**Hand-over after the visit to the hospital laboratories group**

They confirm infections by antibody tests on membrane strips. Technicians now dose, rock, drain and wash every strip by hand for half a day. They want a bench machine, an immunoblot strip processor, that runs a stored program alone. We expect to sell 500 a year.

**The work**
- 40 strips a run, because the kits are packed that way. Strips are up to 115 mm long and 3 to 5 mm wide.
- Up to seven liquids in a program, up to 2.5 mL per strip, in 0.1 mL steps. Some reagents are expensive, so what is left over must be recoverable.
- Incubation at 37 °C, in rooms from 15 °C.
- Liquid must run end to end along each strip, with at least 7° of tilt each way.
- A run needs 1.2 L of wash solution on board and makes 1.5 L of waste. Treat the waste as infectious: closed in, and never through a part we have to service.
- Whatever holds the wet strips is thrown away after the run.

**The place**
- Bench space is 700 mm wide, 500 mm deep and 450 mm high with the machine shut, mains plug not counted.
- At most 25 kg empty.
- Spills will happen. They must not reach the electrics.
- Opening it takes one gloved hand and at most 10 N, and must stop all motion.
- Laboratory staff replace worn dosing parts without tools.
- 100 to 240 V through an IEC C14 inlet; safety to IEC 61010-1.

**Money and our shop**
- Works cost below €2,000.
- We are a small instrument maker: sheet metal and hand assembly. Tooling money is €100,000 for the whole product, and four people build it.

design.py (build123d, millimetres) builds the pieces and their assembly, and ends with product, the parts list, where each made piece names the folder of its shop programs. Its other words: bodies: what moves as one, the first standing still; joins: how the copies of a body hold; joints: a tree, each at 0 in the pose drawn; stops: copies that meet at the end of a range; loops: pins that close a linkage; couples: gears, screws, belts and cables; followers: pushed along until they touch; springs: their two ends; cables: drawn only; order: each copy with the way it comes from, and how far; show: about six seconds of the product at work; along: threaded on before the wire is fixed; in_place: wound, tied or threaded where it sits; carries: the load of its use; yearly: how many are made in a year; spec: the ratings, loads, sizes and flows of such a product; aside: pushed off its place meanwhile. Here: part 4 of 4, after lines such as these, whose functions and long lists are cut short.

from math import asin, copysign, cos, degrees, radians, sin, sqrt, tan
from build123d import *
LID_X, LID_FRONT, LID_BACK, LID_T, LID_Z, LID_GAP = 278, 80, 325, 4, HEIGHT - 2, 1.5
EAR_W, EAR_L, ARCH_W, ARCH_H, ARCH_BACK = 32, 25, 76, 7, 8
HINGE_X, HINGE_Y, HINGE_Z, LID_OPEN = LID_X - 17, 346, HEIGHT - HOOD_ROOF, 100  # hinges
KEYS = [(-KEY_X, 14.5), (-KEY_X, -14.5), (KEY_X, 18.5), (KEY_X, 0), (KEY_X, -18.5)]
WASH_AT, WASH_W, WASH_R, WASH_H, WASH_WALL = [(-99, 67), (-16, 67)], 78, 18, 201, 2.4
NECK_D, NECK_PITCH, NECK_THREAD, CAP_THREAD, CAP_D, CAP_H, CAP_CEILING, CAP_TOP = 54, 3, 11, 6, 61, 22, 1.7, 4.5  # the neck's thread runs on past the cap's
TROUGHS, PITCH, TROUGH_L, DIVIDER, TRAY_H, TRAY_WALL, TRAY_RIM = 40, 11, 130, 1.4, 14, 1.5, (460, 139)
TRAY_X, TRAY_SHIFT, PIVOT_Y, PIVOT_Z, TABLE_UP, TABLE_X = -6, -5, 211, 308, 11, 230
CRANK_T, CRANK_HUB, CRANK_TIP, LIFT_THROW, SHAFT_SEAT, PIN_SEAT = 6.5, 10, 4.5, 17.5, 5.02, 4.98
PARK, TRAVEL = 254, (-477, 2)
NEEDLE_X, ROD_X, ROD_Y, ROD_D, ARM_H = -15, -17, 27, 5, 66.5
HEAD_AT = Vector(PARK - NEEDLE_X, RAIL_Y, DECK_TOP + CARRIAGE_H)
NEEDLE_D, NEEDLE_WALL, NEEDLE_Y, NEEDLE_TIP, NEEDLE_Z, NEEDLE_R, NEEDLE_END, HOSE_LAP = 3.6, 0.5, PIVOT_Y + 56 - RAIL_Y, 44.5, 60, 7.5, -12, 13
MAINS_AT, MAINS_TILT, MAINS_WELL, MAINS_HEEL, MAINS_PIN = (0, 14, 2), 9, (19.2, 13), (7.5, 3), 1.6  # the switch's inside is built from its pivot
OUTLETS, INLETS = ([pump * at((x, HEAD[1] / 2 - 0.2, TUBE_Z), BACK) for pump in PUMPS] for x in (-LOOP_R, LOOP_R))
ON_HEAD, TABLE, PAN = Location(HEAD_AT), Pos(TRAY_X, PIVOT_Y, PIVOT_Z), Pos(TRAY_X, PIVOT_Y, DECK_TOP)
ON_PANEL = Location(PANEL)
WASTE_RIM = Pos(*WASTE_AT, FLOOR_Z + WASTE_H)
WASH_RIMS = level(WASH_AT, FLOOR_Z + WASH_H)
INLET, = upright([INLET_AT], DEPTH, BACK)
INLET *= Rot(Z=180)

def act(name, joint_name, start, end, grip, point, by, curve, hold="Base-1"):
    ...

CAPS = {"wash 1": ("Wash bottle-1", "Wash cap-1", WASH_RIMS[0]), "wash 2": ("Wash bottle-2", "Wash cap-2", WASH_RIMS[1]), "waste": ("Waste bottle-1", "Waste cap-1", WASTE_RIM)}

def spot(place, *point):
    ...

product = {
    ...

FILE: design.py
    "spec": {
        "size": [603, 453, 393], "grams": 22500, "volts": 230, "watts": 150, "hot": {"Heater-1": 50},
        "mates": [["Pump port-9", "luer female"]],
        "wetted": ["Tray-1", "Needle-1", "Nozzle-1", "Pump tube-1", "Pump port-1", "Luer barb-1", "Inlet elbow-1", "Prime well-1", "Waste bottle-1", "Waste cap-1", "Turret-1", "Wash bottle-1", "Cap gasket-3"],
        "meets": ["water", "ethanol"], "range_c": [15, 47],
        "work": [{"drive": "drive", "by": "motor", "out": "head", "travel": TRAVEL[1] - TRAVEL[0], "newtons": 5, "rated": 130},  # each motor at half its holding torque
                 {"drive": "rocker", "by": "motor", "out": "tilt", "travel": 17, "newtons": 100, "rated": 130},
                 {"drive": "lift", "by": "motor", "out": "needle", "travel": 2 * LIFT_THROW, "newtons": 0.5, "rated": 70}],
        "flows": [{"of": "water", "bar": 0.5, "in": spot(INLETS[0], 0, 0, 5), "out": spot(OUTLETS[0], 0, 0, 18), "bore": 1},  # from the user's pickup hose; the rollers push it through
                  {"of": "water", "bar": 0.5, "in": HEAD_AT + (NEEDLE_X, NEEDLE_Y, NEEDLE_TIP + 1), "out": HEAD_AT + (NEEDLE_X, NEEDLE_END - 1, NEEDLE_Z), "bore": 1.5}],  # under suction
        "acts": [
            act("take out a wash bottle", "wash 2 bottle", 0, 140, "Wash bottle-2", spot(WASH_RIMS[1], 0, -WASH_W / 2, -100), [["Wash bottle-2", "Bay floor-1"]], [[0, 0.5], [140, 0.4]]),
            *[act("screw cap", f"{name} cap", 0, 720, lid, spot(rim, CAP_D / 2, 0, -6), [[f"Cap gasket-{k}", vessel]], [[0, 2600], [36, 40], [720, 20]], vessel)
              for k, (name, (vessel, lid, rim)) in enumerate(CAPS.items(), 1)],
            {"act": "luer lock", "mate": "luer male lock", "grip": "Pump port-9", "hold": "Base-1", "at": spot(INLETS[0], 0, 0, 6), "by": ["taper"], "curve": [[0, 5], [150, 10], [180, 80]], "source": "worked"},
            act("open the lid", "lid", 0, LID_OPEN, "Lid-1", (0, LID_FRONT + ARCH_BACK, LID_Z + ARCH_H), [["Hinge leaf-1", "Hinge shaft-1"], "bought friction hinges"], [[0, 7.4], [45, 6.3], [90, 3.4], [LID_OPEN, 2.8]]),
            act("lift the tray", "tray", 0, 100, "Tray-1", spot(TABLE, 4 - TRAY_RIM[0] / 2, 0, TABLE_UP + TRAY_H), ["weight"], [[0, 2.3], [100, 2.3]]),
            act("switch on", "mains", 0, 2 * MAINS_TILT, "Mains rocker-1", spot(INLET, 7, 14, 6), ["Mains spring-1", ["Mains plunger-1", "Mains blade-1"]], [[0, 3], [6.5, 2.7], [9.5, 0], [11.5, -0.7], [18, -1.2]]),
            act("key press", "key 4", 0, 0.3, "Key-4", spot(ON_PANEL, *KEYS[3], 0), ["bought switch dome", "overlay film"], [[0, 0.5], [0.2, 3.6], [0.3, 3.3]]),
            act("take out the waste bottle", "waste bottle", 0, 140, "Waste cap-1", spot(WASTE_RIM, CAP_D / 2, 0, -6), [["Waste bottle-1", "Bay floor-1"]], [[0, 0.8], [140, 0.6]])]},
}
